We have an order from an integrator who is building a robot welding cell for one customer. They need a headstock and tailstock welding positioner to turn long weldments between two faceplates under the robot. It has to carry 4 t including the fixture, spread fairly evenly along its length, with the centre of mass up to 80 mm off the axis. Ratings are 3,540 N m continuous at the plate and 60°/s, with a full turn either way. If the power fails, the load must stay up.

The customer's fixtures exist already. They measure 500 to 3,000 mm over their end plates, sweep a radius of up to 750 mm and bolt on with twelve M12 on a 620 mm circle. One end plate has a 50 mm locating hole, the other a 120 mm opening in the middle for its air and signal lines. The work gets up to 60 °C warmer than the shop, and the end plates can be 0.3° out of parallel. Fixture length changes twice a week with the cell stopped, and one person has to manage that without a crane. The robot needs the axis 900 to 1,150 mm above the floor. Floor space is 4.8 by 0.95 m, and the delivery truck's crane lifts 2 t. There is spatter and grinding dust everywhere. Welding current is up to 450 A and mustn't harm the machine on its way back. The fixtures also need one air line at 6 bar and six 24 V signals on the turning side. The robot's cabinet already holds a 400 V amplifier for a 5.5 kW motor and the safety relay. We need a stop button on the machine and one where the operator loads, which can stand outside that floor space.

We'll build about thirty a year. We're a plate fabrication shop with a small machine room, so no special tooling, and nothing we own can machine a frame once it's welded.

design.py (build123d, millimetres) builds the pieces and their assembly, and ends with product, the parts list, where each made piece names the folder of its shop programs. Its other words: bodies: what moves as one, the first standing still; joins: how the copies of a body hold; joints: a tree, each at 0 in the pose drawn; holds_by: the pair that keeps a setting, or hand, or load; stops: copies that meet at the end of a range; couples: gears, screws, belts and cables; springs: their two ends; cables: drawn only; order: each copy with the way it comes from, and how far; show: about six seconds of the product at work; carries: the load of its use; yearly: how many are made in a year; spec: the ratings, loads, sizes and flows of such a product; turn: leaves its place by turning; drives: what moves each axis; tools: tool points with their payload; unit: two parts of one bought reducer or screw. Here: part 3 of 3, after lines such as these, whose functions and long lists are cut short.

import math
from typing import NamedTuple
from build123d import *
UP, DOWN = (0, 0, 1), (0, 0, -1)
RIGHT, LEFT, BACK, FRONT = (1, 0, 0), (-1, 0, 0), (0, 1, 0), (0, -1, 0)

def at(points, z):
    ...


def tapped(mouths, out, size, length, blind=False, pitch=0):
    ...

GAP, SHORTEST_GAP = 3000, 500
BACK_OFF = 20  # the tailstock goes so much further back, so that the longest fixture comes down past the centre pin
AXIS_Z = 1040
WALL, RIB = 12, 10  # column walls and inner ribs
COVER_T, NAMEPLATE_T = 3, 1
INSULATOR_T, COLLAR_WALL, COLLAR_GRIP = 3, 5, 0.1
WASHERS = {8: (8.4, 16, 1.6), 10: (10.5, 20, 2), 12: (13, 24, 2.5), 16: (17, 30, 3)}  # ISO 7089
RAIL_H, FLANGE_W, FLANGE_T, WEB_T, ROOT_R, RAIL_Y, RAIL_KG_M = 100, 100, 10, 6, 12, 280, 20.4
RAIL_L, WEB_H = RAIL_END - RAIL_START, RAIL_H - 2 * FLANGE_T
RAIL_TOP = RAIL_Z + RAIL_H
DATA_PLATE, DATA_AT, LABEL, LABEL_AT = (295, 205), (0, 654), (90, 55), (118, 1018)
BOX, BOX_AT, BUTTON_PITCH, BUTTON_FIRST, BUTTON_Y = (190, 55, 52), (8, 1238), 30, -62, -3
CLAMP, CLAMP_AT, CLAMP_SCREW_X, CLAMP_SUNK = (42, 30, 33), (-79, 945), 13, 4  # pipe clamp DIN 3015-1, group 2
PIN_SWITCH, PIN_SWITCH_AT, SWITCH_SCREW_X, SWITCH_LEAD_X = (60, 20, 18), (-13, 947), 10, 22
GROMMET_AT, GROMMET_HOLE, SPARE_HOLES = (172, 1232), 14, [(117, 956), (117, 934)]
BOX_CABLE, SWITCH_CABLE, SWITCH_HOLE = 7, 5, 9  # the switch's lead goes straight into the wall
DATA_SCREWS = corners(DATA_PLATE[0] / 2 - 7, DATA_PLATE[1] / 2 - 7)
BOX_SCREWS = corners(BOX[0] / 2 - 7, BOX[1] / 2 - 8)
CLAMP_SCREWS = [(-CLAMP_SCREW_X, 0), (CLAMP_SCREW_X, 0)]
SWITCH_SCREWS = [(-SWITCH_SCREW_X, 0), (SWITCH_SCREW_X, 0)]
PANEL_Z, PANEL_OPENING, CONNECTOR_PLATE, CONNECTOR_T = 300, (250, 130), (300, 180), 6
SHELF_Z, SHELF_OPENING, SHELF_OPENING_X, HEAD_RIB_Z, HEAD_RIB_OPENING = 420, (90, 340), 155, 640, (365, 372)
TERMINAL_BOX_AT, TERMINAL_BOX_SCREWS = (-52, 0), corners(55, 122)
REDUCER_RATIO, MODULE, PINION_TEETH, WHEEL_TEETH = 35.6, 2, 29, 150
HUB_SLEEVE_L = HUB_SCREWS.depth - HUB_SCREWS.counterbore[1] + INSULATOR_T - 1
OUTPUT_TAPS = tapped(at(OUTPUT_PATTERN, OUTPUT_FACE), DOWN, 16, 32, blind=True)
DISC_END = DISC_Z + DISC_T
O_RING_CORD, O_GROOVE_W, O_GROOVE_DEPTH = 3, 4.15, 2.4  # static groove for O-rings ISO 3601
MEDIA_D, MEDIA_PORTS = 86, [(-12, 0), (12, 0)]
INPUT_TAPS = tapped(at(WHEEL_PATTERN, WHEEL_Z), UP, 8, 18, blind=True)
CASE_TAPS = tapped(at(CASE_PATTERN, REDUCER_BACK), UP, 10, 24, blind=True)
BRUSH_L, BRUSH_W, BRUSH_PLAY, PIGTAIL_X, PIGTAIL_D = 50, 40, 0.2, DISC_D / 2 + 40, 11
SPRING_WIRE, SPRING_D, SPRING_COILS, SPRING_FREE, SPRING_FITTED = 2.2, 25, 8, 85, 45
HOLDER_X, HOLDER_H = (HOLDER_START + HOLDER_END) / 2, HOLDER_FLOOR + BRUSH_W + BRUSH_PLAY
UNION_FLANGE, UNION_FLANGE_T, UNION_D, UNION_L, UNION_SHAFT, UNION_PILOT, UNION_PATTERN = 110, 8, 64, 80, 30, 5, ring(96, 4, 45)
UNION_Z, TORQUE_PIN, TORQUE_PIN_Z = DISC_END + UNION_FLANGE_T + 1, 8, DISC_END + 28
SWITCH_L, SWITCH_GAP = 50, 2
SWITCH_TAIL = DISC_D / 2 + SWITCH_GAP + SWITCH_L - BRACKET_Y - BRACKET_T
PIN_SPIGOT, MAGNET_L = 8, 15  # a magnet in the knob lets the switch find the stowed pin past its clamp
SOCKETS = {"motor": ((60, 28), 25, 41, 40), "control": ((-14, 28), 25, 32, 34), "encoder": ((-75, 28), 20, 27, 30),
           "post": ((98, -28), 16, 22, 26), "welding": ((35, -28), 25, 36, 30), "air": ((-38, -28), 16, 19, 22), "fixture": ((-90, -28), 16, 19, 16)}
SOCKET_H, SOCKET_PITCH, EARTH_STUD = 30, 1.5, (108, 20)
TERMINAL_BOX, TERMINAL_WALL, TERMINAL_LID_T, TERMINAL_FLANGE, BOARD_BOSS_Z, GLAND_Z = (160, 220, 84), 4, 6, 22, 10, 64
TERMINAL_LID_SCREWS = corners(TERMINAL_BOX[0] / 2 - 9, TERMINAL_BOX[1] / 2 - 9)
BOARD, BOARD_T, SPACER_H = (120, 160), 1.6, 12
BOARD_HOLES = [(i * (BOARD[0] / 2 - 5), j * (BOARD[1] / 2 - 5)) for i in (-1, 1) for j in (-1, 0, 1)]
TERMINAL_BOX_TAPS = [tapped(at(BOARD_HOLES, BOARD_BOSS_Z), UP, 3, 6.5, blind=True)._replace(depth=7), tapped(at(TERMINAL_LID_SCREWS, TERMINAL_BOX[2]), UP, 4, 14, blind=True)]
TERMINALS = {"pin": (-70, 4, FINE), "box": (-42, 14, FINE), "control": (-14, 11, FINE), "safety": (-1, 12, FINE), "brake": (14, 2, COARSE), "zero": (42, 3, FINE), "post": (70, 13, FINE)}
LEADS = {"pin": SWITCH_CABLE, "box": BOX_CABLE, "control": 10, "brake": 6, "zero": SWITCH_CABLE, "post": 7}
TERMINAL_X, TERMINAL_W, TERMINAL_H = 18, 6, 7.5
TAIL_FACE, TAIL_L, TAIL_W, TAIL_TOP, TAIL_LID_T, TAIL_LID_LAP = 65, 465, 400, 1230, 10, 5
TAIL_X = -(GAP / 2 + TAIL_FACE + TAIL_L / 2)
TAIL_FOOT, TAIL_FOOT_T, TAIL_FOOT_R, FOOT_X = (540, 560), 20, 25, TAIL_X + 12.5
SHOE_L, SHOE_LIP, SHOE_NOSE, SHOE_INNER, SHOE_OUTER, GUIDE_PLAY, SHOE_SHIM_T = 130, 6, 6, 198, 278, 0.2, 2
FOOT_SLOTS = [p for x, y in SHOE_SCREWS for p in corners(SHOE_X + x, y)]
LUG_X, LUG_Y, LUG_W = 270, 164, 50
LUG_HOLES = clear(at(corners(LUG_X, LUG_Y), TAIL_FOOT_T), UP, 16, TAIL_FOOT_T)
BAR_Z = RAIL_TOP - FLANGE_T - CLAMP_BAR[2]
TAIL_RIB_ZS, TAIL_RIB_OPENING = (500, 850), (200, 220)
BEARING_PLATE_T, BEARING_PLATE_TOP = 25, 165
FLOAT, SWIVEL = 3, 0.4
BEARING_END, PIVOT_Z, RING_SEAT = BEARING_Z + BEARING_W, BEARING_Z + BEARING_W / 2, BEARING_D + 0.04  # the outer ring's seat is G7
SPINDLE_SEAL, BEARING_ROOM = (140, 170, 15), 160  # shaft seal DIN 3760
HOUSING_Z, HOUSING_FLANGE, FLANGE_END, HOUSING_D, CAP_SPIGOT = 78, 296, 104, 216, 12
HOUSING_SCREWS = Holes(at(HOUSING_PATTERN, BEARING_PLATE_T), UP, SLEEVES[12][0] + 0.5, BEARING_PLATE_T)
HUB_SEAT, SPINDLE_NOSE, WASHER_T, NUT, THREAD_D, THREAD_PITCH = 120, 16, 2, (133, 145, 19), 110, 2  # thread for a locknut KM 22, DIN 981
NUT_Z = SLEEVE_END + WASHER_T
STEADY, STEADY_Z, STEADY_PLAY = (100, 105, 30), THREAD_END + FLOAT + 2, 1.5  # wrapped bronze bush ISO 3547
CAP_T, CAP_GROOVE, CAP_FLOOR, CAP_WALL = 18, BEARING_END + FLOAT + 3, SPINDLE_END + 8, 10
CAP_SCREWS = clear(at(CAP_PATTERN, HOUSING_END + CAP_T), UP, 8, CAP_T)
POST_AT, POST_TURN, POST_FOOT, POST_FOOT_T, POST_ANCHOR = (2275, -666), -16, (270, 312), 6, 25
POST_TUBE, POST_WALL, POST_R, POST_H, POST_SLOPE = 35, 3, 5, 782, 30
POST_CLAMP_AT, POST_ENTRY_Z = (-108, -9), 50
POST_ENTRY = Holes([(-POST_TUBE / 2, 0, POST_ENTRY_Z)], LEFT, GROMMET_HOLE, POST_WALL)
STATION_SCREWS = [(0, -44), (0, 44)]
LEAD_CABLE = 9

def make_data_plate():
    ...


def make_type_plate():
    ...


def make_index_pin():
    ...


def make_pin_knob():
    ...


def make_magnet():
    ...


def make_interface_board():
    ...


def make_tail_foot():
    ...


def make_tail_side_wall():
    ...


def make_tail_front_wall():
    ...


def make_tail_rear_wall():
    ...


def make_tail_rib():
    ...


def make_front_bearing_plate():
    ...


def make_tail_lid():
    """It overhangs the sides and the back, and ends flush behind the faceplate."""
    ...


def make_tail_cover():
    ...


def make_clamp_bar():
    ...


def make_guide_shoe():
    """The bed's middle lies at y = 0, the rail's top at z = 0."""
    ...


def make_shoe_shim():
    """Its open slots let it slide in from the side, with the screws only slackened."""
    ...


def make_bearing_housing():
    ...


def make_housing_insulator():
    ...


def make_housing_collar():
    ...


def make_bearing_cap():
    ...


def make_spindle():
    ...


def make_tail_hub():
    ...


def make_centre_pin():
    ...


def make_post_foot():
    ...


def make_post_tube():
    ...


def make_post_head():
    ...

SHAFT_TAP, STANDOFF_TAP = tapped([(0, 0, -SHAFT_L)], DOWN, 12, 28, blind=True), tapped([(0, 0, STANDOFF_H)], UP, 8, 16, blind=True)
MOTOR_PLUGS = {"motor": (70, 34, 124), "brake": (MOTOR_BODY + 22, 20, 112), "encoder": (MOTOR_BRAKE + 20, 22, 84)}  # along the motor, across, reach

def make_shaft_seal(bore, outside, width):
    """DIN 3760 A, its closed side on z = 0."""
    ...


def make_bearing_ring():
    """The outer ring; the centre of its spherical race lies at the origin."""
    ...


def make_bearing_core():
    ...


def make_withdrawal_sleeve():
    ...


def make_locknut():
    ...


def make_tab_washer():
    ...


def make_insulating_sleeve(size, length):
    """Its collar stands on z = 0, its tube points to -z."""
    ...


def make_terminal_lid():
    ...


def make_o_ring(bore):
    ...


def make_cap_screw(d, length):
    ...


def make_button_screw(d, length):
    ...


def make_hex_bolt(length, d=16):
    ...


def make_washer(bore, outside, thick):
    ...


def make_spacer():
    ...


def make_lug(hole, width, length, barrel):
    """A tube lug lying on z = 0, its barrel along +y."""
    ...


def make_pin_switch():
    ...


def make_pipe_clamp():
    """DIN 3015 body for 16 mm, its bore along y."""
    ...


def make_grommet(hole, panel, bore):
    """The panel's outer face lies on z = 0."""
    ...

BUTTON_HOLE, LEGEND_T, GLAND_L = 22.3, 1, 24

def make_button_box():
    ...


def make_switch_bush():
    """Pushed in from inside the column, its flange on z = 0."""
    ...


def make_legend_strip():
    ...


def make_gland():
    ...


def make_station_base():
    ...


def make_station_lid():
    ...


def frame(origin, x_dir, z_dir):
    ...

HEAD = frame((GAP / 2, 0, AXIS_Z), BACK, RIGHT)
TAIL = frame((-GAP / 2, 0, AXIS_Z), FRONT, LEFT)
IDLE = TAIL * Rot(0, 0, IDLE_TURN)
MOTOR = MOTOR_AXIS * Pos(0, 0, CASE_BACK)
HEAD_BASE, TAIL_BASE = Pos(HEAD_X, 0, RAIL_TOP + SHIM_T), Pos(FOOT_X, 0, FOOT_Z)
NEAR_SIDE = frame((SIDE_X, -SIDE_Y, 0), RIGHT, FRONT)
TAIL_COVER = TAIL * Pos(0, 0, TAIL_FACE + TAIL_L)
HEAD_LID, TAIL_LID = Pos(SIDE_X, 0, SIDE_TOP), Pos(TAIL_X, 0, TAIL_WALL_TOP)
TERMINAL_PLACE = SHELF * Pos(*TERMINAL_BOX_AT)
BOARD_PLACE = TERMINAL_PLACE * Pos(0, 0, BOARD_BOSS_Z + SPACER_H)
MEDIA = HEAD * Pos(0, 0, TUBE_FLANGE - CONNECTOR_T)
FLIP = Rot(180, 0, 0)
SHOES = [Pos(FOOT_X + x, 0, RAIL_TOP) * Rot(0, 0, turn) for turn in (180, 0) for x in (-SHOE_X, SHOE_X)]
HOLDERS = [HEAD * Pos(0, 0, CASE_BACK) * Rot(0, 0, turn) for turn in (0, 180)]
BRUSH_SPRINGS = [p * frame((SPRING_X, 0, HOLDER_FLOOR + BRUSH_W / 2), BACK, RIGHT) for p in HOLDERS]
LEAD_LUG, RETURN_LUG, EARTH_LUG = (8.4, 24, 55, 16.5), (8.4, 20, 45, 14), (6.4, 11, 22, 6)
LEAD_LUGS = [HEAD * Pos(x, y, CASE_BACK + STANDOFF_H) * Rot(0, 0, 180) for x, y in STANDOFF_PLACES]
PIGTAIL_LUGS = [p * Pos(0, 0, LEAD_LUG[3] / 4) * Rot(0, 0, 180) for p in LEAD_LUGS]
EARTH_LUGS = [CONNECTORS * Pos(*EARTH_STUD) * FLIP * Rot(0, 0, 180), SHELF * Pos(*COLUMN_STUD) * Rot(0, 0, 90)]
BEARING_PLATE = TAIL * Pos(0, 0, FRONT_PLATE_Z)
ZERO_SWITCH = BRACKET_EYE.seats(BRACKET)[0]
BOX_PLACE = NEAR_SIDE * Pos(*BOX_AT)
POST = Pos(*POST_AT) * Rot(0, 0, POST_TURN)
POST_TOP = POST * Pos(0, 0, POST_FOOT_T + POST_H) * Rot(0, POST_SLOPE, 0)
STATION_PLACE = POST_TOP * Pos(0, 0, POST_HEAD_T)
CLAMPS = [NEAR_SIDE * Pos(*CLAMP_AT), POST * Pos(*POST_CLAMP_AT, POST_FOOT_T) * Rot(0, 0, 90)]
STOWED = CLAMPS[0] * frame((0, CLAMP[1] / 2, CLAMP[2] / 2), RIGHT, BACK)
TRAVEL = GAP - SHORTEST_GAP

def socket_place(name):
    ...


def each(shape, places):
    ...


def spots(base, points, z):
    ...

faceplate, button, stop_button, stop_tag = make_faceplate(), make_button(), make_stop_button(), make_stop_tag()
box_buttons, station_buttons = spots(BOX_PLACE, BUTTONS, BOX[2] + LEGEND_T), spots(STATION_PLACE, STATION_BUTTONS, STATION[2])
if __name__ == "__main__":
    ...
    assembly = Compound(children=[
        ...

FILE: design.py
        *each(make_cap_screw(6, 12), spots(TERMINAL_PLACE, TERMINAL_BOX_SCREWS, TERMINAL_WALL)),  # Terminal box screw
        TERMINAL_PLACE * Pos(0, 0, TERMINAL_BOX[2]) * make_terminal_lid(),  # Terminal lid-1
        *each(make_cap_screw(4, 16), spots(TERMINAL_PLACE, TERMINAL_LID_SCREWS, TERMINAL_BOX[2] + TERMINAL_LID_T)),  # Terminal lid screw
        *each(make_lug(*EARTH_LUG), EARTH_LUGS),  # Earth lug
        *each(make_cap_screw(6, 8), [p * Pos(0, 0, EARTH_LUG[3] / 4) for p in EARTH_LUGS]),  # Earth screw
        *each(make_spacer(), spots(BOARD_PLACE, BOARD_HOLES, -SPACER_H)),  # Board spacer
        BOARD_PLACE * make_interface_board(),  # Interface board-1
        *each(make_cap_screw(3, 6), spots(BOARD_PLACE, BOARD_HOLES, BOARD_T)),  # Board screw

        NEAR_SIDE * Pos(*DATA_AT) * make_data_plate(),  # Data plate-1
        *each(make_button_screw(3, 8), spots(NEAR_SIDE * Pos(*DATA_AT), DATA_SCREWS, NAMEPLATE_T)),  # Data plate screw
        NEAR_SIDE * Pos(*LABEL_AT) * make_type_plate(),  # Type plate-1
        BOX_PLACE * make_button_box(),  # Button box-1
        BOX_PLACE * Pos(0, 0, BOX[2]) * make_legend_strip(),  # Legend strip-1
        box_buttons[4] * Pos(0, 0, -LEGEND_T) * stop_tag,  # Box stop tag-1
        *each(button, [box_buttons[0], box_buttons[3]]),  # Jog button
        box_buttons[1] * button,  # Start button-1
        box_buttons[2] * button,  # Reset button-1
        box_buttons[4] * stop_button,  # Box stop button-1
        BOX_PLACE * frame((BOX[0] / 2, 0, BOX[2] / 2), BACK, RIGHT) * make_gland(),  # Box gland-1
        *each(make_cap_screw(4, 40), spots(BOX_PLACE, BOX_SCREWS, BOX[2] - 20)),  # Box screw
        NEAR_SIDE * Pos(*GROMMET_AT) * make_grommet(GROMMET_HOLE, WALL, BOX_CABLE + 0.2),  # Wall grommet-1
        *each(make_pipe_clamp(), CLAMPS),  # Pipe clamp
        *each(make_cap_screw(6, 35), [p for c in CLAMPS for p in spots(c, CLAMP_SCREWS, CLAMP[2] - CLAMP_SUNK)]),  # Pipe clamp screw
        STOWED * make_index_pin(),  # Index pin-1
        STOWED * make_pin_knob(),  # Pin knob-1
        STOWED * Pos(0, 0, PIN_SPIGOT) * make_magnet(),  # Pin magnet-1
        NEAR_SIDE * Pos(*PIN_SWITCH_AT) * Pos(SWITCH_LEAD_X, 0, -WALL) * FLIP * make_switch_bush(),  # Switch bush-1
        NEAR_SIDE * Pos(*PIN_SWITCH_AT) * make_pin_switch(),  # Pin switch-1
        *each(make_cap_screw(4, 20), spots(NEAR_SIDE * Pos(*PIN_SWITCH_AT), SWITCH_SCREWS, PIN_SWITCH[2] - 4)),  # Switch screw

        TAIL_BASE * make_tail_foot(),  # Tail foot-1
        *each(make_tail_side_wall(), [frame((TAIL_X, y, 0), RIGHT, FRONT) for y in (WALL - TAIL_W / 2, TAIL_W / 2)]),  # Tail side wall
        TAIL * Pos(0, 0, TAIL_FACE) * make_tail_front_wall(),  # Tail front wall-1
        TAIL_COVER * Pos(0, 0, -WALL) * make_tail_rear_wall(),  # Tail rear wall-1
        *each(make_tail_rib(), [Pos(TAIL_X, 0, z) for z in TAIL_RIB_ZS]),  # Tail rib
        BEARING_PLATE * make_front_bearing_plate(),  # Front bearing plate-1
        TAIL_LID * make_tail_lid(),  # Tail lid-1
        TAIL_COVER * make_tail_cover(),  # Tail cover-1
        *each(make_guide_shoe(), SHOES),  # Guide shoe
        *each(make_shoe_shim(), [p * Pos(0, 0, SHOE_LIP) for p in SHOES]),  # Shoe shim
        *each(make_washer(*WASHERS[10]), spots(TAIL_BASE, FOOT_SLOTS, TAIL_FOOT_T)),  # Shoe washer
        *each(make_cap_screw(10, 35), spots(TAIL_BASE, FOOT_SLOTS, TAIL_FOOT_T + WASHERS[10][2])),  # Shoe screw
        *each(make_clamp_bar(), [Pos(FOOT_X + x, 0, BAR_Z) for x in (-LUG_X, LUG_X)]),  # Clamp bar
        *each(make_hex_bolt(70), LUG_HOLES.seats(TAIL_BASE, WASHERS[16][2])),  # Clamp bolt
        TAIL * make_bearing_housing(),  # Bearing housing-1
        TAIL * make_housing_collar(),  # Housing collar-1
        TAIL * Pos(0, 0, FLANGE_END) * make_housing_insulator(),  # Housing insulator-1
        *each(make_insulating_sleeve(12, BEARING_PLATE_T + INSULATOR_T - 1), HOUSING_SCREWS.seats(BEARING_PLATE)),  # Housing sleeve
        *each(make_washer(*WASHERS[12]), HOUSING_SCREWS.seats(BEARING_PLATE, INSULATOR_T)),  # Housing washer
        *each(make_cap_screw(12, 55), HOUSING_SCREWS.seats(BEARING_PLATE, INSULATOR_T + WASHERS[12][2])),  # Housing screw
        TAIL * Pos(0, 0, HOUSING_Z) * make_shaft_seal(*SPINDLE_SEAL),  # Spindle seal-1
        TAIL * Pos(0, 0, PIVOT_Z) * make_bearing_ring(),  # Bearing ring-1
        IDLE * Pos(0, 0, PIVOT_Z) * make_bearing_core(),  # Bearing core-1
        IDLE * Pos(0, 0, PIVOT_Z) * make_withdrawal_sleeve(),  # Withdrawal sleeve-1
        TAIL * make_bearing_cap(),  # Bearing cap-1
        TAIL * Pos(0, 0, CAP_GROOVE + O_GROOVE_W / 2) * make_o_ring(175),  # Cap O-ring-1
        TAIL * Pos(0, 0, STEADY_Z) * make_washer(*STEADY),  # Steady bush-1
        *each(make_cap_screw(8, 30), CAP_SCREWS.seats(TAIL)),  # Cap screw
        IDLE * make_spindle(),  # Spindle-1
        IDLE * make_tail_hub(),  # Tail hub-1
        IDLE * make_centre_pin(),  # Centre pin-1
        IDLE * Pos(0, 0, NUT_Z - WASHER_T) * make_tab_washer(),  # Tab washer-1
        IDLE * Pos(0, 0, NUT_Z) * make_locknut(),  # Locknut-1

        POST * make_post_foot(),  # Post foot-1
        POST * Pos(0, 0, POST_FOOT_T) * make_post_tube(),  # Post tube-1
        POST_TOP * make_post_head(),  # Post head-1
        *each(make_grommet(GROMMET_HOLE, POST_WALL, LEAD_CABLE + 0.2), [*POST_ENTRY.seats(POST * Pos(0, 0, POST_FOOT_T)), STATION_PLACE]),  # Post grommet
        STATION_PLACE * make_station_base(),  # Station base-1
        STATION_PLACE * make_station_lid(),  # Station lid-1
        station_buttons[0] * stop_tag,  # Station stop tag-1
        station_buttons[0] * Pos(0, 0, LEGEND_T) * stop_button,  # Station stop button-1
        station_buttons[1] * button,  # Station button-1
        station_buttons[2] * button,  # Station lamp-1
        *each(make_cap_screw(4, 10), [p * FLIP for p in spots(POST_TOP, STATION_SCREWS, 0)]),  # Station screw
    ])


# ================================================================ product
def copies(name, count, first=1):
    return [f"{name}-{k}" for k in range(first, first + count)]


def made(name, material, finish):
    return {"folder": name.lower().replace(" ", "_"), "material": material, "finish": finish}


def bought(name, finish, material, grams, *threads):
    return {"bought": name, "finish": finish, "material": material, "grams": grams, **({"threads": list(threads)} if threads else {})}


def inner_threads(*tables):
    return [{"male": False, "d": h.tap, "pitch": h.pitch, "from": list(p), "to": list(p - Vector(h.out) * h.thread)} for h in tables for p in h.places()]


def outer_thread(d, pitch, start, end):
    return {"male": True, "d": d, "pitch": pitch, "from": [0, 0, start], "to": [0, 0, end]}


def point(place, x=0, y=0, z=0):
    return [round(v, 1) for v in (place * Pos(x, y, z)).position]


MILD, S355, C45, GEAR_STEEL = "mild steel S235", "structural steel S355", "steel C45", "case-hardening steel 16MnCr5"
ALUMINIUM, SHEET_ALUMINIUM, LAMINATE, STAINLESS = "aluminium 6061-T6", "aluminium 5052-H32", "phenolic laminate", "stainless steel 304"
BLUE, PRIMER, BROWNED, GREY, DARK = "#0b8fe6 paint", "#4f3528 paint", "#76523e steel", "#4c545f paint", "blackened steel"
BED = ["Cross flat", "Pry strip", "Cross rib", "End stop", "Side tube", "End tube", "Platform top"]
COLUMNS = ["Head foot", "Head front wall", "Head rear wall", "Head near wall", "Head far wall", "Head shelf", "Head rib", "Index boss", "Guard ring", "Head lid", "Head cover", "Window cover",
           "Tail foot", "Tail side wall", "Tail front wall", "Tail rear wall", "Tail rib", "Front bearing plate", "Tail lid", "Tail cover"]
REDUCER = "hollow cycloidal reducer, size 320C, 35.6:1, 3540 N m at 10 rpm, with output bearings for 20 kN m"
SERVO = "AC servo motor 400 V 5.5 kW 2000 rpm 26 N m, frame 176, 2060 N at the shaft's end, with shaft seal, 24 V brake 44 N m, absolute encoder and PTC thermal protector"
SPHERICAL = "spherical roller bearing 23024 K, 120x180x46"
UNION = "rotary union with slip ring, flange mounted: one air passage 10 bar, 8 circuits 2 A insulated for 500 V"
CONTROL_BOX = "control box IP65 24 V with four push buttons and two-channel emergency stop"
STOP_STATION = "button station IP65 24 V with push button, lamp and two-channel emergency stop, brass M4 inserts"
STANDARD = {
    "Levelling screw": "ISO4017 M16x70", "Levelling nut": "ISO4032 M16", "Foot bolt": "ISO4017 M16x50", "Clamp bolt": "ISO4017 M16x70", "Pinion screw": "ISO4017 M12x25",
    "Washer": "ISO7089 M16", "Hub washer": "ISO7089 M16", "Housing washer": "ISO7089 M12", "Shoe washer": "ISO7089 M10", "Bonding washer": "ISO7089 M10", "Lug washer": "ISO7089 M8",
    "Foot dowel": "ISO2338 12x40", "Seat dowel": "ISO2338 12x60", "Wheel dowel": "ISO2338 8x40", "Hub dowel": "ISO2338 12x28", "Case dowel": "ISO2338 12x28",
    "Lid screw": "ISO10642 M6x20", "Disc screw": "ISO10642 M6x30", "Cover screw": "ISO7380 M6x12", "Data plate screw": "ISO7380 M3x8",
    "Seat screw": "ISO4762 M16x45", "Reducer screw": "ISO4762 M12x80", "Wheel screw": "ISO4762 M8x35", "Case screw": "ISO4762 M10x100", "Motor screw": "ISO4762 M12x40",
    "Hub screw": "ISO4762 M16x130", "Tube screw": "ISO4762 M8x30", "Media screw": "ISO4762 M6x16", "Plate screw": "ISO4762 M16x40", "Holder screw": "ISO4762 M6x70",
    "Lug screw": "ISO4762 M8x20", "Union screw": "ISO4762 M6x20", "Bracket screw": "ISO4762 M6x16", "Connector screw": "ISO4762 M6x16", "Earth screw": "ISO4762 M6x8",
    "Bonding screw": "ISO4762 M10x20", "Terminal box screw": "ISO4762 M6x12", "Terminal lid screw": "ISO4762 M4x16",
    "Board screw": "ISO4762 M3x6", "Box screw": "ISO4762 M4x40", "Pipe clamp screw": "ISO4762 M6x35", "Switch screw": "ISO4762 M4x20", "Shoe screw": "ISO4762 M10x35",
    "Housing screw": "ISO4762 M12x55", "Cap screw": "ISO4762 M8x30", "Station screw": "ISO4762 M4x10",
    "Switch nut": "ISO4035 M12x1", "Pin magnet": "MAGNET 16x15", "Motor O-ring": "ORING 125x3", "Tube O-ring": "ORING 75x3", "Cap O-ring": "ORING 175x3",
}


def panel_socket(name, sold_as, finish, material, grams):
    thread = SOCKETS[name][1]
    return bought(f"{sold_as}, M{thread}x{SOCKET_PITCH}", finish, material, grams, outer_thread(thread, SOCKET_PITCH, 0, -10))


PIECES = {
    "Rail": bought(f"rolled beam HEB 100 EN 10365, S235, cut to {RAIL_L} mm", PRIMER, MILD, round(RAIL_KG_M * RAIL_L)),
    **{name: made(name, MILD, PRIMER) for name in BED},
    **{name: made(name, MILD, BLUE) for name in COLUMNS},
    **{name: made(name, MILD, GREY) for name in ("Post foot", "Post tube", "Post head")},
    **{name: made(name, MILD, "zinc steel") for name in ("Connector plate", "Media plate", "Switch bracket")},
    **{name: made(name, C45, DARK) for name in ("Drive hub", "Clamp bar", "Guide shoe", "Bearing cap", "Tail hub")},
    **{name: made(name, C45, "steel") for name in ("Drive tube", "Spindle", "Bearing housing")},
    **{name: made(name, GEAR_STEEL, "steel") for name in ("Gear wheel", "Pinion")},
    **{name: made(name, STAINLESS, "steel") for name in ("Shim", "Shoe shim")},
    **{name: made(name, SHEET_ALUMINIUM, "aluminium") for name in ("Data plate", "Type plate")},
    **{name: made(name, LAMINATE, "#8a5a2b plastic") for name in ("Brush holder", "Brush lid", "Hub insulator", "Hub collar", "Housing insulator", "Housing collar")},
    "Reducer plate": made("Reducer plate", MILD, DARK),
    "Gear case": made("Gear case", ALUMINIUM, "aluminium"),
    "Earth disc": made("Earth disc", "copper", "copper"),
    "Faceplate": made("Faceplate", S355, BROWNED),
    "Centre pin": made("Centre pin", C45, BROWNED),
    "Index pin": made("Index pin", GEAR_STEEL, BROWNED),
    "Pin knob": made("Pin knob", ALUMINIUM, "aluminium"),
    "Brush spring": made("Brush spring", "spring steel", "steel"),
    "Interface board": made("Interface board", "FR4", "green plastic"),
    **{name: {"bought": size} for name, size in STANDARD.items()},
    "Clamp bolt": {"bought": STANDARD["Clamp bolt"], "finish": BLUE},
    "Shoe screw": {"bought": STANDARD["Shoe screw"], "finish": BLUE},
    "Plate screw": {"bought": STANDARD["Plate screw"], "finish": DARK},
    "Reducer case": bought(REDUCER, DARK, "steel", 38000, *inner_threads(CASE_TAPS)),
    "Reducer output": bought(REDUCER, "steel", "steel", 36000, *inner_threads(OUTPUT_TAPS)),
    "Reducer input": bought(REDUCER, "steel", "steel", 5500, *inner_threads(INPUT_TAPS)),
    "Motor stator": bought(SERVO, "black paint", "steel", 14500),
    "Motor rotor": bought(SERVO, "steel", "steel", 6000, *inner_threads(SHAFT_TAP)),
    "Motor brake": bought(SERVO, "dark grey paint", "steel", 5000),
    "Motor encoder": bought(SERVO, "red plastic", "aluminium", 500),
    "Motor key": bought("parallel key DIN 6885 A 10x8x45", "steel", "steel", 27),
    "Hub seal": bought("shaft seal DIN 3760 A 300x340x18 NBR", "black rubber", "rubber NBR", 520),
    "Tube seal": bought("shaft seal DIN 3760 A 80x100x10 NBR", "black rubber", "rubber NBR", 40),
    "Spindle seal": bought("shaft seal DIN 3760 A 140x170x15 NBR", "black rubber", "rubber NBR", 160),
    "Bearing ring": bought(SPHERICAL, "steel", "steel", 1400),
    "Bearing core": bought(SPHERICAL, "steel", "steel", 2700),
    "Withdrawal sleeve": bought("withdrawal sleeve AHX 3024", "steel", "steel", 750),
    "Steady bush": bought("wrapped bronze bush ISO 3547 100x105x30", "bronze", "phosphor bronze", 210),
    "Locknut": bought("locknut KM 22, M110x2", "steel", "steel", 970, {"male": False, "d": THREAD_D, "pitch": THREAD_PITCH, "from": [0, 0, 0], "to": [0, 0, NUT[2]]}),
    "Tab washer": bought("tab washer MB 22", "steel", "steel", 95),
    "Holder washer": bought("large washer ISO 7093 for M6", "zinc steel", "steel", 3),
    "Pinion washer": bought("washer DIN 440 R for M12, 44x4", "steel", "steel", 43),
    "Hub sleeve": bought(f"insulating bolt sleeve with collar for M16, glass-epoxy G11, {HUB_SLEEVE_L} long", "#b9b86a plastic", "glass-epoxy laminate", 16),
    "Housing sleeve": bought("insulating bolt sleeve with collar for M12, glass-epoxy G11, 27 long", "#b9b86a plastic", "glass-epoxy laminate", 5),
    "Ceramic dowel": bought("insulating dowel pin 12 m6 x 32, zirconia", "white plastic", "ceramic", 22),
    "Earth brush": bought("copper-graphite brush IEC 60136 40x40x50, 90% copper, contact drop under 0.15 V, 300 A, with pigtail 50 mm2", "#6b4a3a steel", "copper-graphite", 500),

    "Standoff": bought("standoff insulator 60 high, M8 stud and M8 brass insert", "#a5281e plastic", "bakelite", 75, outer_thread(8, 1.25, 0, -13), *inner_threads(STANDOFF_TAP)),
    "Union rotor": bought(UNION, "aluminium", "aluminium", 380),
    "Union stator": bought(UNION, "black paint", "aluminium", 520),
    "Terminal box": bought("die-cast terminal box IP66 220x160x90, flanged, with six cable glands M16", "grey paint", "aluminium", 1250, *inner_threads(*TERMINAL_BOX_TAPS)),
    "Terminal lid": bought("lid with gasket for a terminal box IP66 220x160", "grey paint", "aluminium", 450),
    "Relief valve": bought("grease relief valve M10x1, opens at 0.1 bar", "zinc steel", "steel", 8, outer_thread(10, 1, 0, -6)),
    "Grease nipple": bought("grease nipple DIN 71412 A M10x1", "zinc steel", "steel", 7, outer_thread(10, 1, 0, -6)),
    "Grease plug": bought("taper screw plug DIN 906 M10x1", "zinc steel", "steel", 4, outer_thread(10, 1, 0, -8)),
    "Index bush": bought("drill bush DIN 179 A 16x26x28, hardened", "steel", "steel", 72),
    "Filter mat": bought("self-adhesive glass-fibre filter mat 340x110x10", "white plastic", "glass fibre", 15),
    "Lead lug": bought("tube cable lug 70 mm2 M8", "tin", "copper", 45),
    "Return lug": bought("tube cable lug 50 mm2 M8", "tin", "copper", 30),
    "Earth lug": bought("tube cable lug 6 mm2 M6", "tin", "copper", 4),
    "Zero switch": bought("inductive proximity switch M12x1 24 V PNP, 4 mm on all metals, weld-field immune", "nickel", "brass", 35, outer_thread(12, 1, 0, SWITCH_TAIL - SWITCH_L)),
    "Pin switch": bought("magnetic block proximity switch 24 V PNP, 1 mT", "#dcdcd6 plastic", "PBT-GF30", 45),
    "Motor socket": panel_socket("motor", "M40 motor power socket, 4 poles 630 V 36 A, keyed", "nickel", "zinc", 210),
    "Welding socket": panel_socket("welding", "insulated welding cable socket 500 A", "black plastic", "brass", 190),
    "Control socket": panel_socket("control", "M27 signal socket, 21 poles 7 A, keyed", "nickel", "zinc", 110),
    "Encoder socket": panel_socket("encoder", "M23 signal socket, 12 poles 7 A, keyed", "nickel", "zinc", 80),
    "Post socket": panel_socket("post", "M17 signal socket, 9 poles 3.6 A, keyed", "nickel", "zinc", 40),
    "Fixture socket": panel_socket("fixture", "M12 signal socket, 8 poles 2 A, keyed", "nickel", "zinc", 25),
    "Air coupling": panel_socket("air", "bulkhead air coupling 10 bar", "brass", "brass", 55),
    "Board spacer": bought("hexagon spacer M3x12, male and female", "brass", "brass", 3, outer_thread(3, 0.5, 0, -6), *inner_threads(tapped([(0, 0, SPACER_H)], UP, 3, 7))),
    "Pipe clamp": bought("pipe clamp DIN 3015-1 group 2 for 16 mm", "#0d5a45 plastic", "PP", 25),
    "Wall grommet": bought("strain-relief grommet 7 mm for a 14 mm hole, 12 mm wall", "black rubber", "rubber EPDM", 3),
    "Torque bush": bought("grommet 8 mm for a 14 mm hole, 3 mm wall", "black rubber", "rubber EPDM", 2),
    "Switch bush": bought("push-in cable bush 5 mm for a 9 mm hole", "black rubber", "rubber EPDM", 1),
    "Post grommet": bought("strain-relief grommet 9 mm for a 14 mm hole, 3 mm wall", "black rubber", "rubber EPDM", 2),
    "Button box": bought(CONTROL_BOX, "#2b2b2e plastic", "PA6-GF30", 230),
    "Legend strip": bought(CONTROL_BOX, "#d9dbe0 plastic", "aluminium", 8),
    "Box stop tag": bought(CONTROL_BOX, "yellow plastic", "PC", 1),
    "Jog button": bought(CONTROL_BOX, "black plastic", "PC", 25),
    "Start button": bought(CONTROL_BOX, "white plastic", "PC", 25),
    "Reset button": bought(CONTROL_BOX, "#a9aeb0 plastic", "PC", 25),
    "Box stop button": bought(CONTROL_BOX, "#e02a20 plastic", "PC", 55),
    "Box gland": bought(CONTROL_BOX, "#cfd0cc plastic", "PA6", 8),
    "Station base": bought(STOP_STATION, "black plastic", "PC", 90, *inner_threads(tapped(at(STATION_SCREWS, 0), DOWN, 4, 8))),
    "Station lid": bought(STOP_STATION, "#d4d4cf plastic", "PC", 80),
    "Station stop tag": bought(STOP_STATION, "yellow plastic", "PC", 1),
    "Station stop button": bought(STOP_STATION, "#e02a20 plastic", "PC", 55),
    "Station button": bought(STOP_STATION, "black plastic", "PC", 25),
    "Station lamp": bought(STOP_STATION, "#efe9d2 plastic", "PC", 20),
}

HEAD_WALLS = ["Head front wall-1", "Head rear wall-1", "Head near wall-1", "Head far wall-1"]
TAIL_SIDES, TAIL_ENDS = copies("Tail side wall", 2), ["Tail front wall-1", "Tail rear wall-1"]
TAIL_INNER = [*copies("Tail rib", 2), "Front bearing plate-1"]
RAILS, TUBES = copies("Rail", 2), copies("Side tube", 2) + copies("End tube", 2)
BOX_PARTS = ["Button box-1", "Legend strip-1", "Box stop tag-1", *copies("Jog button", 2), "Start button-1", "Reset button-1", "Box stop button-1", "Box gland-1"]
STATION_PARTS = ["Station base-1", "Station lid-1", "Station stop tag-1", "Station stop button-1", "Station button-1", "Station lamp-1"]
MOTOR_PARTS = ["Motor stator-1", "Motor rotor-1", "Motor brake-1", "Motor encoder-1"]


def joined(kind, firsts, seconds):
    return [[a, b, kind] for a in firsts for b in seconds]


# Welds are MAG: butt seams at the frame's mitres and between platform and rails, fillets elsewhere; beside the reducer's plate they lie on the outside only.
# Liquid sealant closes the flat joints that hold grease: reducer to its plate, gear case to reducer, both faces of the hub's insulator, and the hub's screws.
# Against dust, a bead of sealant closes the shims' gap round the hub's opening, and more of it fills the two spare holes in the headstock's side wall.
# The screws of drive, spindle and faceplates are class 10.9 and are set with threadlocker.
# Dowels (m6 in H7), the bronze bush and lip seals have their makers' oversize but are drawn at their nominal size
JOINS = [
    *joined("weld", copies("Cross flat", 6), [*RAILS, "Pry strip-1"]),
    *joined("weld", RAILS[:1], copies("End stop", 2)),
    *[[f"Cross rib-{k}", f"Cross flat-{k}", "weld"] for k in range(1, 6)],
    *joined("weld", copies("Cross rib", 5), RAILS),
    *joined("weld", TUBES[:2], [*TUBES[2:], "Cross flat-7"]),
    *joined("weld", ["End tube-1"], ["Cross flat-6", *RAILS]),
    *joined("weld", ["Platform top-1"], [*TUBES, *RAILS]),
    *joined("weld", ["Head foot-1"], HEAD_WALLS),
    *joined("weld", [*HEAD_WALLS[:2], "Head shelf-1", "Head rib-1"], HEAD_WALLS[2:]),
    *joined("weld", ["Head front wall-1"], ["Index boss-1", "Guard ring-1", "Head shelf-1", "Head rib-1"]),
    *joined("weld", ["Tail foot-1"], TAIL_SIDES + TAIL_ENDS),
    *joined("weld", TAIL_SIDES, TAIL_ENDS + TAIL_INNER),
    *joined("weld", ["Tail rib-2"], TAIL_INNER[2:]),
    *joined("weld", ["Post tube-1"], ["Post foot-1", "Post head-1"]),
    ["Index bush-1", "Index boss-1", "glue"],
    *joined("glue", ["Pin knob-1"], ["Index pin-1", "Pin magnet-1"]),
    ["Switch bush-1", "Head near wall-1", "press"],
    *joined("press", copies("Foot dowel", 2), ["Platform top-1"]),
    *joined("press", [*copies("Seat dowel", 2), "Hub seal-1"], ["Reducer plate-1"]),
    ["Tube seal-1", "Gear case-1", "press"],
    ["Wheel dowel-1", "Reducer input-1", "press"],
    *joined("press", copies("Case dowel", 2), ["Reducer case-1"]),
    ["Ceramic dowel-1", "Reducer output-1", "press"],
    *joined("press", ["Hub dowel-1", "Hub collar-1"], ["Drive hub-1"]),
    ["Hub dowel-2", "Tail hub-1", "press"],
    *joined("press", ["Spindle-1"], ["Tail hub-1", "Centre pin-1"]),
    *joined("press", ["Spindle seal-1", "Housing collar-1"], ["Bearing housing-1"]),
    ["Steady bush-1", "Bearing cap-1", "press"],
    *joined("press", ["Withdrawal sleeve-1"], ["Bearing core-1", "Spindle-1"]),  # the locknut drives the slit sleeve 0.8 up its taper, which makes both seats tight
    ["Type plate-1", "Head near wall-1", "glue"],
    *joined("glue", copies("Filter mat", 2), ["Head cover-1"]),
    ["Pin knob-1", "Pipe clamp-1", "rests"],
]

BODIES = {
    "bed": ["Platform top-1"],
    "driven plate": ["Faceplate-1", "Drive hub-1", "Hub collar-1", "Hub insulator-1", "Reducer output-1", "Drive tube-1", "Tube O-ring-1", "Earth disc-1", "Union rotor-1",
                     "Media plate-1", "Air coupling-2", "Fixture socket-2", "Ceramic dowel-1", "Hub dowel-1", *copies("Plate screw", 12), *copies("Hub sleeve", 12),
                     *copies("Hub washer", 12), *copies("Hub screw", 12), *copies("Tube screw", 6), *copies("Disc screw", 6), *copies("Union screw", 4), *copies("Media screw", 4)],
    "wheel": ["Gear wheel-1", "Reducer input-1", "Wheel dowel-1", *copies("Wheel screw", 6)],
    "rotor": ["Motor rotor-1", "Motor key-1", "Pinion-1", "Pinion washer-1", "Pinion screw-1"],
    "tailstock": ["Tail foot-1", *TAIL_SIDES, *TAIL_ENDS, *TAIL_INNER, "Tail lid-1", "Tail cover-1", *copies("Lid screw", 6, 7), *copies("Cover screw", 4, 9),
                  *copies("Guide shoe", 4), *copies("Shoe shim", 4), *copies("Shoe washer", 8), *copies("Shoe screw", 8), *copies("Clamp bar", 2), *copies("Clamp bolt", 4), *copies("Washer", 4, 9),
                  "Bearing housing-1", "Housing collar-1", "Housing insulator-1", *copies("Housing sleeve", 8), *copies("Housing washer", 8), *copies("Housing screw", 8),
                  "Spindle seal-1", "Bearing cap-1", "Cap O-ring-1", "Steady bush-1", *copies("Cap screw", 6), "Grease nipple-2", "Relief valve-2"],
    "floating ring": ["Bearing ring-1"],
    "idle plate": ["Faceplate-2", "Spindle-1", "Tail hub-1", "Centre pin-1", "Bearing core-1", "Withdrawal sleeve-1", "Tab washer-1", "Locknut-1", "Hub dowel-2",
                   *copies("Plate screw", 12, 13)],
}


def put(names, way=UP, travel=100):
    return {"put": [names] if isinstance(names, str) else names, "from": list(way), "travel": travel}


def group(name, *steps):
    return {"group": name, "steps": list(steps)}


POST_UP = tuple(Plane(POST_TOP).z_dir)
POST_LEFT = tuple(-Plane(POST).x_dir)
ORDER = [
    put(copies("Cross flat", 7)), put("Pry strip-1"), put(copies("Cross rib", 5)),
    group("front rail", put("Rail-1"), put(copies("End stop", 2), BACK, 60)), put("@front rail", FRONT, 200), put("Rail-2", BACK, 200),
    put("End tube-1"), put(copies("Side tube", 2)), put("End tube-2"), put("Platform top-1"),
    *[step for k in range(1, 15) for step in (group(f"jack {k}", put(f"Levelling screw-{k}"), put(f"Levelling nut-{k}", DOWN, 80)), put(f"@jack {k}"))],

    group("headstock", put("Head foot-1"), put("Head front wall-1"), put(HEAD_WALLS[2:], UP, 1200), put(["Head shelf-1", "Head rib-1"], RIGHT, 500),
          put("Head rear wall-1", RIGHT), put("Index boss-1", LEFT), put("Guard ring-1", LEFT)),
    put(copies("Shim", 4)), put("@headstock"),
    *[step for name in ("Washer", "Foot bolt") for step in (  # the second and third come in from the front, below the guard ring
        put([f"{name}-1", *copies(name, 5, 4)]), {"put": copies(name, 2, 2), "path": [[0, 0, 60], [-300, 0, 0]]})],
    put(copies("Foot dowel", 2)), put("Switch bush-1", BACK, 30),
    group("connectors", put("Connector plate-1"),
          put(["Motor socket-1", "Welding socket-1", "Encoder socket-1", "Control socket-1", "Post socket-1", "Air coupling-1", "Fixture socket-1"], RIGHT),
          put("Earth lug-1", LEFT), put("Earth screw-1", LEFT)),
    put("@connectors", RIGHT), put([*copies("Connector screw", 4), "Bonding washer-1"], RIGHT), put("Bonding screw-1", RIGHT), put("Earth lug-2", UP, 30), put("Earth screw-2", UP, 30),
    group("terminals", put("Terminal box-1"), put(copies("Board spacer", 6)), put("Interface board-1"), put(copies("Board screw", 6))),
    put("@terminals", UP, 900), put(copies("Terminal box screw", 4), UP, 120), put("Terminal lid-1", UP, 800), put(copies("Terminal lid screw", 4), UP, 30),
    group("gearing", put("Reducer plate-1"), put("Hub seal-1", RIGHT), put("Grease nipple-1", DOWN), put(["Reducer case-1", "Reducer output-1", "Reducer input-1"], RIGHT),
          put(copies("Reducer screw", 16), RIGHT, 160), put(["Wheel dowel-1", *copies("Case dowel", 2)], RIGHT), put("Gear wheel-1", RIGHT), put(copies("Wheel screw", 6), RIGHT),
          put("Gear case-1", RIGHT), put([*copies("Case screw", 8), "Grease plug-1", "Relief valve-1", "Motor O-ring-1"], RIGHT, 120)),
    put(copies("Shim", 4, 5), RIGHT, 30), {"put": ["@gearing"], "path": [[10, 0, 0], [0, 0, 700]]}, put([*copies("Seat screw", 8), *copies("Seat dowel", 2)], LEFT),
    group("motor", put(MOTOR_PARTS), put("Motor key-1", UP, 120), put("Pinion-1", LEFT), put("Pinion washer-1", LEFT), put("Pinion screw-1", LEFT)),
    put("@motor", RIGHT, 400), put(copies("Motor screw", 4), RIGHT, 130),
    group("hub", put("Drive hub-1"), put("Hub collar-1", RIGHT), put("Hub insulator-1", RIGHT)),
    put("Ceramic dowel-1", LEFT), put("@hub", LEFT, 200), put(copies("Hub sleeve", 12), LEFT, 150), put(copies("Hub washer", 12), LEFT), put(copies("Hub screw", 12), LEFT, 200),
    group("drive tube", put("Drive tube-1"), put("Tube O-ring-1", RIGHT, 350)), put("@drive tube", LEFT, 450), put(copies("Tube screw", 6), LEFT), put("Tube seal-1", RIGHT, 300),
    group("media", put("Media plate-1"), put(["Air coupling-2", "Fixture socket-2"], LEFT)), put("@media", LEFT, 150), put(copies("Media screw", 4), LEFT),
    put("Earth disc-1", RIGHT, 300), put(copies("Disc screw", 6), RIGHT), put(["Union rotor-1", "Union stator-1"], RIGHT, 200), put(copies("Union screw", 4), RIGHT),
    put([*copies("Brush holder", 2), *copies("Standoff", 2)], RIGHT, 300), put(copies("Earth brush", 2), RIGHT), put(copies("Brush spring", 2), RIGHT), put(copies("Brush lid", 2), RIGHT),
    put(copies("Holder washer", 8), RIGHT), put(copies("Holder screw", 8), RIGHT),
    put(copies("Lead lug", 2), RIGHT), put(copies("Return lug", 2), RIGHT), put(copies("Lug washer", 2), RIGHT), put(copies("Lug screw", 2), RIGHT),
    group("zero switch", put("Switch bracket-1"), put(["Zero switch-1", "Torque bush-1"]), put("Switch nut-1", DOWN, 40)),
    {"put": ["@zero switch"], "path": [[0, 0, 40], [300, 0, 0]]}, put(copies("Bracket screw", 2), RIGHT, 30),
    put(["Hub dowel-1", "Index bush-1"], LEFT), put("Faceplate-1", LEFT), put(copies("Plate screw", 12), LEFT),
    put(["Data plate-1", "Type plate-1", "Wall grommet-1", "Pipe clamp-1", "Pin switch-1"], FRONT), put(BOX_PARTS, FRONT),
    put([*copies("Data plate screw", 4), *copies("Box screw", 4), *copies("Pipe clamp screw", 2), *copies("Switch screw", 2)], FRONT),
    group("pin", put("Pin knob-1"), put("Pin magnet-1", DOWN), put("Index pin-1", DOWN)), put("@pin", UP, 170),
    put("Head lid-1"), put(copies("Lid screw", 6)), group("rear cover", put("Head cover-1"), put(copies("Filter mat", 2), LEFT)), put("@rear cover", RIGHT), put(copies("Cover screw", 8), RIGHT),
    put("Window cover-1", FRONT), put(copies("Cover screw", 4, 13), FRONT),

    group("tailstock", put("Tail foot-1"), put(TAIL_SIDES), put(TAIL_INNER[:2], RIGHT, 500), put(TAIL_INNER[2:], UP, 400), put(TAIL_ENDS[0], RIGHT), put(TAIL_ENDS[1], LEFT),
          put(copies("Shoe shim", 4), DOWN), put(copies("Guide shoe", 4), DOWN), put(copies("Shoe washer", 8)), put(copies("Shoe screw", 8))),
    *[{**put(f"Clamp bar-{k}", UP, 100), "turn": {"at": [FOOT_X + x, 0, BAR_Z], "axis": list(UP), "angle": 45}} for k, x in ((1, -LUG_X), (2, LUG_X))],
    put("@tailstock"), put(copies("Washer", 4, 9)), put(copies("Clamp bolt", 4)),
    group("spindle", put("Spindle-1"), put("Tail hub-1", LEFT, 250), put(["Centre pin-1", "Hub dowel-2"], RIGHT)),
    group("cap", put("Bearing cap-1"), put(["Steady bush-1", "Cap O-ring-1"], RIGHT), put("Grease nipple-2", LEFT)),
    group("cartridge", put("Bearing housing-1"), put("Spindle seal-1", RIGHT), put("Housing collar-1", LEFT), put("Housing insulator-1", LEFT), put("@spindle", RIGHT, 200),
          put(["Bearing ring-1", "Bearing core-1"], LEFT, 150), put("Withdrawal sleeve-1", LEFT, 150), put("Tab washer-1", LEFT), put("Locknut-1", LEFT),
          put("@cap", LEFT), put(copies("Cap screw", 6), LEFT)),
    put("@cartridge", RIGHT, 250), put(copies("Housing sleeve", 8), LEFT), put(copies("Housing washer", 8), LEFT), put(copies("Housing screw", 8), LEFT), put("Relief valve-2"),
    put("Faceplate-2", RIGHT), put(copies("Plate screw", 12, 13), RIGHT),
    put("Tail lid-1"), put(copies("Lid screw", 6, 7)), put("Tail cover-1", LEFT), put(copies("Cover screw", 4, 9), LEFT),

    group("post", put("Post foot-1"), put("Post tube-1"), put("Post head-1", POST_UP), put("Post grommet-1", POST_LEFT, 30), put("Post grommet-2", POST_UP, 30),
          put(STATION_PARTS, POST_UP), put(copies("Station screw", 2), [-v for v in POST_UP], 20), put("Pipe clamp-2"), put(copies("Pipe clamp screw", 2, 3))),
    put("@post"),
]


def cable(d, finish, *stations):
    """Each station is a point and the way the cable runs there; a third item names a moving body."""
    return {"d": d, "finish": finish, "through": [[s[2] if len(s) > 2 else "bed", list(s[0]), list(s[1])] for s in stations]}


def socket_tail(name):
    return point(socket_place(name), z=-CONNECTOR_T - SOCKET_H)


def rising(name, aside=0):
    """From a socket's tail up through the shelf; the lower row takes the wider bend."""
    x, y, z = socket_tail(name)
    return ([x, y + aside, z], LEFT), ([x - (45 if z > PANEL_Z else 80), y + aside, SHELF_Z], UP)


def terminal(name):
    return point(BOARD_PLACE, TERMINAL_X, TERMINALS[name][0], BOARD_T + TERMINAL_H)


def gland(name, out):
    return point(TERMINAL_PLACE, TERMINAL_BOX[0] / 2 + out, TERMINALS[name][0], GLAND_Z)


def into_box(name, finish, *stations):
    """A lead that ends through its gland at its terminal on the board."""
    return cable(LEADS[name], finish, *stations, (gland(name, GLAND_L + 2), LEFT), (gland(name, -20), LEFT), (terminal(name), DOWN))


def motor_lead(name):
    z, _, reach = MOTOR_PLUGS[name]
    return point(MOTOR, 0, -reach, z)


def lug_end(place, lug):
    return point(place, 0, lug[2], lug[3] / 2)


def pigtail(k, side):
    """Out through the holder's lid, round a loop and down into its lug."""
    start, (x, y, z) = point(HOLDERS[k], PIGTAIL_X, 0, HOLDER_H - BRUSH_PLAY), lug_end(PIGTAIL_LUGS[k], RETURN_LUG)
    return cable(PIGTAIL_D, "copper", (start, RIGHT), ([x + 50, start[1], AXIS_Z + 30], UP), ([x + 25, y - side * 11, AXIS_Z + 57], (-1, side * 0.5, 0)),
                 ([x, y, AXIS_Z + 30], DOWN), ([x, y, z], DOWN))


def return_lead(k, side):
    x, y, z = lug_end(LEAD_LUGS[k], LEAD_LUG)
    return cable(15.5, "black rubber", *rising("welding", side * 8), ([x + 35, side * 80, HEAD_RIB_Z], (-0.2, side * 0.3, 1)), ([x, y, z - 80], UP), ([x, y, z], UP))


def media_line(name, d, finish, k):
    """One length turns with the drive tube, from the media plate to the union; the other stands still, from the union down beside the motor."""
    start, side = point(MEDIA, *MEDIA_PORTS[k], CONNECTOR_T + SOCKET_H), 2 * k - 1
    x, y, z = point(HEAD, 0, side * 12, UNION_Z + UNION_L)
    return [cable(d, finish, (start, RIGHT, "driven plate"), (point(HEAD, *MEDIA_PORTS[k], DISC_END - UNION_PILOT), RIGHT, "driven plate")),
            cable(d, finish, *rising(name), ([x - 15, -112 - 12 * k, 720], (0.1, -0.1, 1)), ([x + 20, -116 - 12 * k, 900], (0.15, 0, 1)), ([x + 45, -50, z - 10], (0, 1, 0.4)), ([x, y, z], LEFT))]


BOX_LEAD, GROMMET = point(BOX_PLACE, BOX[0] / 2 + GLAND_L, 0, BOX[2] / 2), point(NEAR_SIDE, *GROMMET_AT)
SWITCH_LEAD = point(NEAR_SIDE * Pos(*PIN_SWITCH_AT), SWITCH_LEAD_X)
POST_PLUG, ENTRY_Z = point(socket_place("post"), z=15), POST_FOOT_T + POST_ENTRY_Z
FLOOR_Z = LEAD_CABLE / 2
EARTH_ENDS = [point(p, 0, EARTH_LUG[2], EARTH_LUG[3] / 2) for p in EARTH_LUGS]

# Supply: the amplifier with its breaker, the safety relay, the encoder's cell and the 24 V source stand in the robot's cabinet, whose cables end at the sockets in the rear wall.
# 400 V three-phase, 12 A rated, 27 A peak: amplifier, motor socket, 4 x 4 mm2 to the motor; its earth core also bonds connector plate and column, each at a screw of its own.
# Encoder and thermistor, 5 V 0.3 A: amplifier, encoder socket, screened lead to the encoder.
# Stop: both buttons lie in series, box (J2) then post (J3), on two dry channels A and B, which go by J7 and the control socket to the safety relay.
#   That pulses them to find cross faults, latches until it is reset, and stops by category 1: the amplifier brakes the work and holds it, the brake closes, and only then is the torque taken off.
# 24 V, 1.7 A from a source of 5 A: cabinet, control socket, terminal J1 and fuse F1 (3.15 A) of the interface board, which feeds
#   the brake, 1.4 A, at J4: force-guided relays K1 and K2 break its plus and its minus, each on one channel of the amplifier's safe brake output (J7).
#     Their break contacts in series report on CHECK, so that one stuck relay stops the next start while the other still closes the brake.
#     A 39 V clamp takes the coil's current down in 0.04 s: if the supply fails, the rated load sags 0.2 degrees from rest, or runs on 4 from full speed, before the brake bites.
#   the box's jog, start and reset buttons at J2, to inputs that the controller heeds in set-up mode only;
#   the post's button at J3, to an input of its own that is heeded in automatic mode only; the post's lamp has an output of the controller, 20 mA;
#   the zero switch at J5 and the pin switch at J6, each to an input of the controller, which does not turn unless the pin is stowed.
# Welding return, 500 A: faceplate, hub, drive tube, earth disc (their joint faces bright), two brushes, pigtails, two insulated leads of 70 mm2, welding socket.
# Air, 6 bar, and fixture signals, 24 V 2 A: from their sockets to the rotary union, and from its rotor through the drive tube to the media plate in the hub.
CABLES = [
    cable(13, "orange plastic", *rising("motor"), ([1985, 35, 590], (-0.45, -0.25, 1)), (motor_lead("motor"), UP)),
    cable(8, "green plastic", *rising("encoder"), ([2020, -45, HEAD_RIB_Z], (0.05, 0.3, 1)), (motor_lead("encoder"), UP)),
    into_box("brake", "black plastic", (motor_lead("brake"), DOWN), ([1960, 12, 570], (-0.3, 0, -1))),
    cable(4, "yellow plastic", (EARTH_ENDS[0], UP), ([2072, 100, 356], (-1, -0.3, 0)), ([2050, 75, 342], (0, -1, -0.5)), (socket_tail("motor"), RIGHT)),
    cable(4, "yellow plastic", (EARTH_ENDS[1], LEFT), ([1958, -172, 452], BACK), ([1985, -140, 425], (0.6, 0.4, -1)), ([2040, -20, 385], BACK), ([2048, 50, 342], (0.2, 0.5, -1)), (socket_tail("motor"), RIGHT)),
    into_box("control", "grey plastic", *rising("control")),
    cable(5, "grey plastic", (gland("control", -TERMINAL_WALL), LEFT), (terminal("safety"), DOWN)),  # the control lead's safety cores part from the rest behind its gland
    into_box("post", "grey plastic", *rising("post")),
    into_box("box", "#cfd0cc plastic", (BOX_LEAD, RIGHT), ([GROMMET[0] - 24, BOX_LEAD[1], GROMMET[2] + 2], RIGHT), (GROMMET, BACK), ([GROMMET[0], GROMMET[1] + 25, GROMMET[2]], BACK),
             ([GROMMET[0], -170, GROMMET[2] - 50], DOWN), ([2005, -155, 700], DOWN), ([1958, -62, 550], (-0.4, 0.5, -1))),
    into_box("pin", "black plastic", (SWITCH_LEAD, BACK), ([SWITCH_LEAD[0], SWITCH_LEAD[1] + 16, SWITCH_LEAD[2]], BACK), ([SWITCH_LEAD[0] + 10, -198, SWITCH_LEAD[2] - 35], DOWN),
             ([1925, -150, 680], (0.2, 0.3, -1)), ([1945, -90, 545], (0, 0.4, -1))),
    into_box("zero", "black plastic", (point(ZERO_SWITCH, z=SWITCH_TAIL), UP), ([1960, 45, 1200], (1, 1, 0)), ([2015, 150, 1080], DOWN), ([2010, 145, 700], DOWN), ([1955, 60, 545], (-0.4, -0.5, -1))),
    pigtail(0, 1), pigtail(1, -1), return_lead(0, 1), return_lead(1, -1),
    *media_line("air", 8, "blue plastic", 0), *media_line("fixture", 6, "grey plastic", 1),
    cable(LEAD_CABLE, "#6a6c6e plastic", (POST_PLUG, RIGHT), ([POST_PLUG[0] + 18, *POST_PLUG[1:]], RIGHT), ([2180, 145, 245], (0.3, 1, -0.8)), ([2195, 260, 130], (0.1, 0.6, -1)),
          ([2212, 285, 48], (0.6, 0, -1)), ([2268, 240, FLOOR_Z], (1, -0.9, 0)), ([2476, 80, FLOOR_Z], (1, -1.1, 0)), ([2597, -236, FLOOR_Z], (0.05, -1, 0)),
          ([2570, -560, FLOOR_Z], (-0.2, -1, 0)), ([2480, -775, FLOOR_Z + 4], (-1, -0.9, 0)), ([2360, -760, FLOOR_Z + 9], (-1, 0.45, 0)), ([2270, -724, FLOOR_Z + 9], (-1, 0.4, 0.1)),
          (point(POST, -58, -25, 36), (-0.1, 1, 0.6)), (point(POST, -26, 0, ENTRY_Z), tuple(Plane(POST).x_dir)), (point(POST, -14, 0, ENTRY_Z), tuple(Plane(POST).x_dir)),
          (point(POST, 8, 0, ENTRY_Z + 34), UP), (point(POST, 0, 0, ENTRY_Z + 110), UP), (point(POST, -2, 0, POST_H - 40), UP), (point(POST_TOP), POST_UP), (point(STATION_PLACE, z=20), POST_UP)),
]
AXIS = {"at": [GAP / 2, 0, AXIS_Z], "axis": list(RIGHT)}

product = {
    "name": "Headstock and tailstock welding positioner, 4 t",
    "yearly": 30,
    "pieces": PIECES,
    "bodies": BODIES,
    "joins": JOINS,
    "joints": [
        {"name": "rotation", "type": "hinge", "on": "bed", "moves": "driven plate", **AXIS, "range": [-360, 360]},
        {"name": "wheel", "type": "hinge", "on": "bed", "moves": "wheel", **AXIS},
        {"name": "rotor", "type": "hinge", "on": "bed", "moves": "rotor", "at": point(MOTOR), "axis": list(RIGHT)},
        {"name": "length", "type": "slide", "on": "bed", "moves": "tailstock", "at": [FOOT_X, 0, RAIL_TOP], "axis": list(RIGHT), "range": [-BACK_OFF, TRAVEL],
         "holds_by": ["Clamp bar-2", "Rail-1"]},
        {"name": "float", "type": "slide", "on": "tailstock", "moves": "floating ring", "at": point(TAIL, z=PIVOT_Z), "axis": list(RIGHT), "range": [-FLOAT, FLOAT], "holds_by": "load"},
        {"name": "idle", "type": "ball", "on": "floating ring", "moves": "idle plate", "at": point(TAIL, z=PIVOT_Z), "axis": list(RIGHT),
         "range": {"tilt": [-SWIVEL, SWIVEL], "lean": [-SWIVEL, SWIVEL], "turn": [-360, 360]}, "holds_by": "load"},
    ],
    "stops": [
        {"joint": "length", "at": -BACK_OFF, "between": ["Clamp bar-1", "End stop-1"]}, {"joint": "length", "at": TRAVEL, "between": ["Clamp bar-2", "End stop-2"]},
        {"joint": "float", "at": -FLOAT, "between": ["Bearing ring-1", "Bearing cap-1"]}, {"joint": "float", "at": FLOAT, "between": ["Bearing ring-1", "Bearing housing-1"]},
    ],
    "couples": [
        {"follows": "wheel", "drive": "rotation", "ratio": REDUCER_RATIO, "between": ["Reducer input-1", "Reducer output-1"], "unit": True},
        {"follows": "rotor", "drive": "wheel", "ratio": -WHEEL_TEETH / PINION_TEETH, "between": ["Pinion-1", "Gear wheel-1"]},
    ],
    # 26 N m x 184 x 0.75 gives 3590 N m; the reducer's own rating is the lower. The peak asks 57 N m of the motor, and 60 degrees a second 1840 rpm. The brake holds 8100 N m.
    "drives": [{"joint": "rotation", "by": ["Motor stator-1", "Motor rotor-1"], "rated": 3540, "peak": 7840, "speed": 60, "brake": True}],
    # The driven plate holds the whole moment of 4000 kg, whose centre may lie 80 mm off the axis
    "tools": [{"on": "Faceplate-1", "at": [GAP / 2, 80, AXIS_Z], "payload_kg": 4000}],
    "carries": [{"on": ["Faceplate-1", "Faceplate-2"], "newtons": 39240}],
    "springs": [{"copy": f"Brush spring-{k + 1}", "from": ["bed", point(p)], "to": ["bed", point(p, z=SPRING_FITTED)]} for k, p in enumerate(BRUSH_SPRINGS)],
    "cables": CABLES,
    "order": ORDER,
    "show": [
        {"move": {"length": 1400}, "seconds": 1.5},
        {"move": {"rotation": 180, "idle.turn": 180}, "seconds": 3},
        {"move": {"rotation": -180, "idle.turn": -180}, "seconds": 6},
        {"move": {"rotation": 0, "idle.turn": 0}, "seconds": 3},
        {"move": {"length": 0}, "seconds": 1.5},
    ],
    "spec": {"grams": 1600000, "volts": 400, "watts": 5500, "loads": [{"joint": "rotation", "newton_metres": 3540}], "mates": [["Faceplate-1", "PCD 620"], ["Faceplate-2", "PCD 620"]]},
}
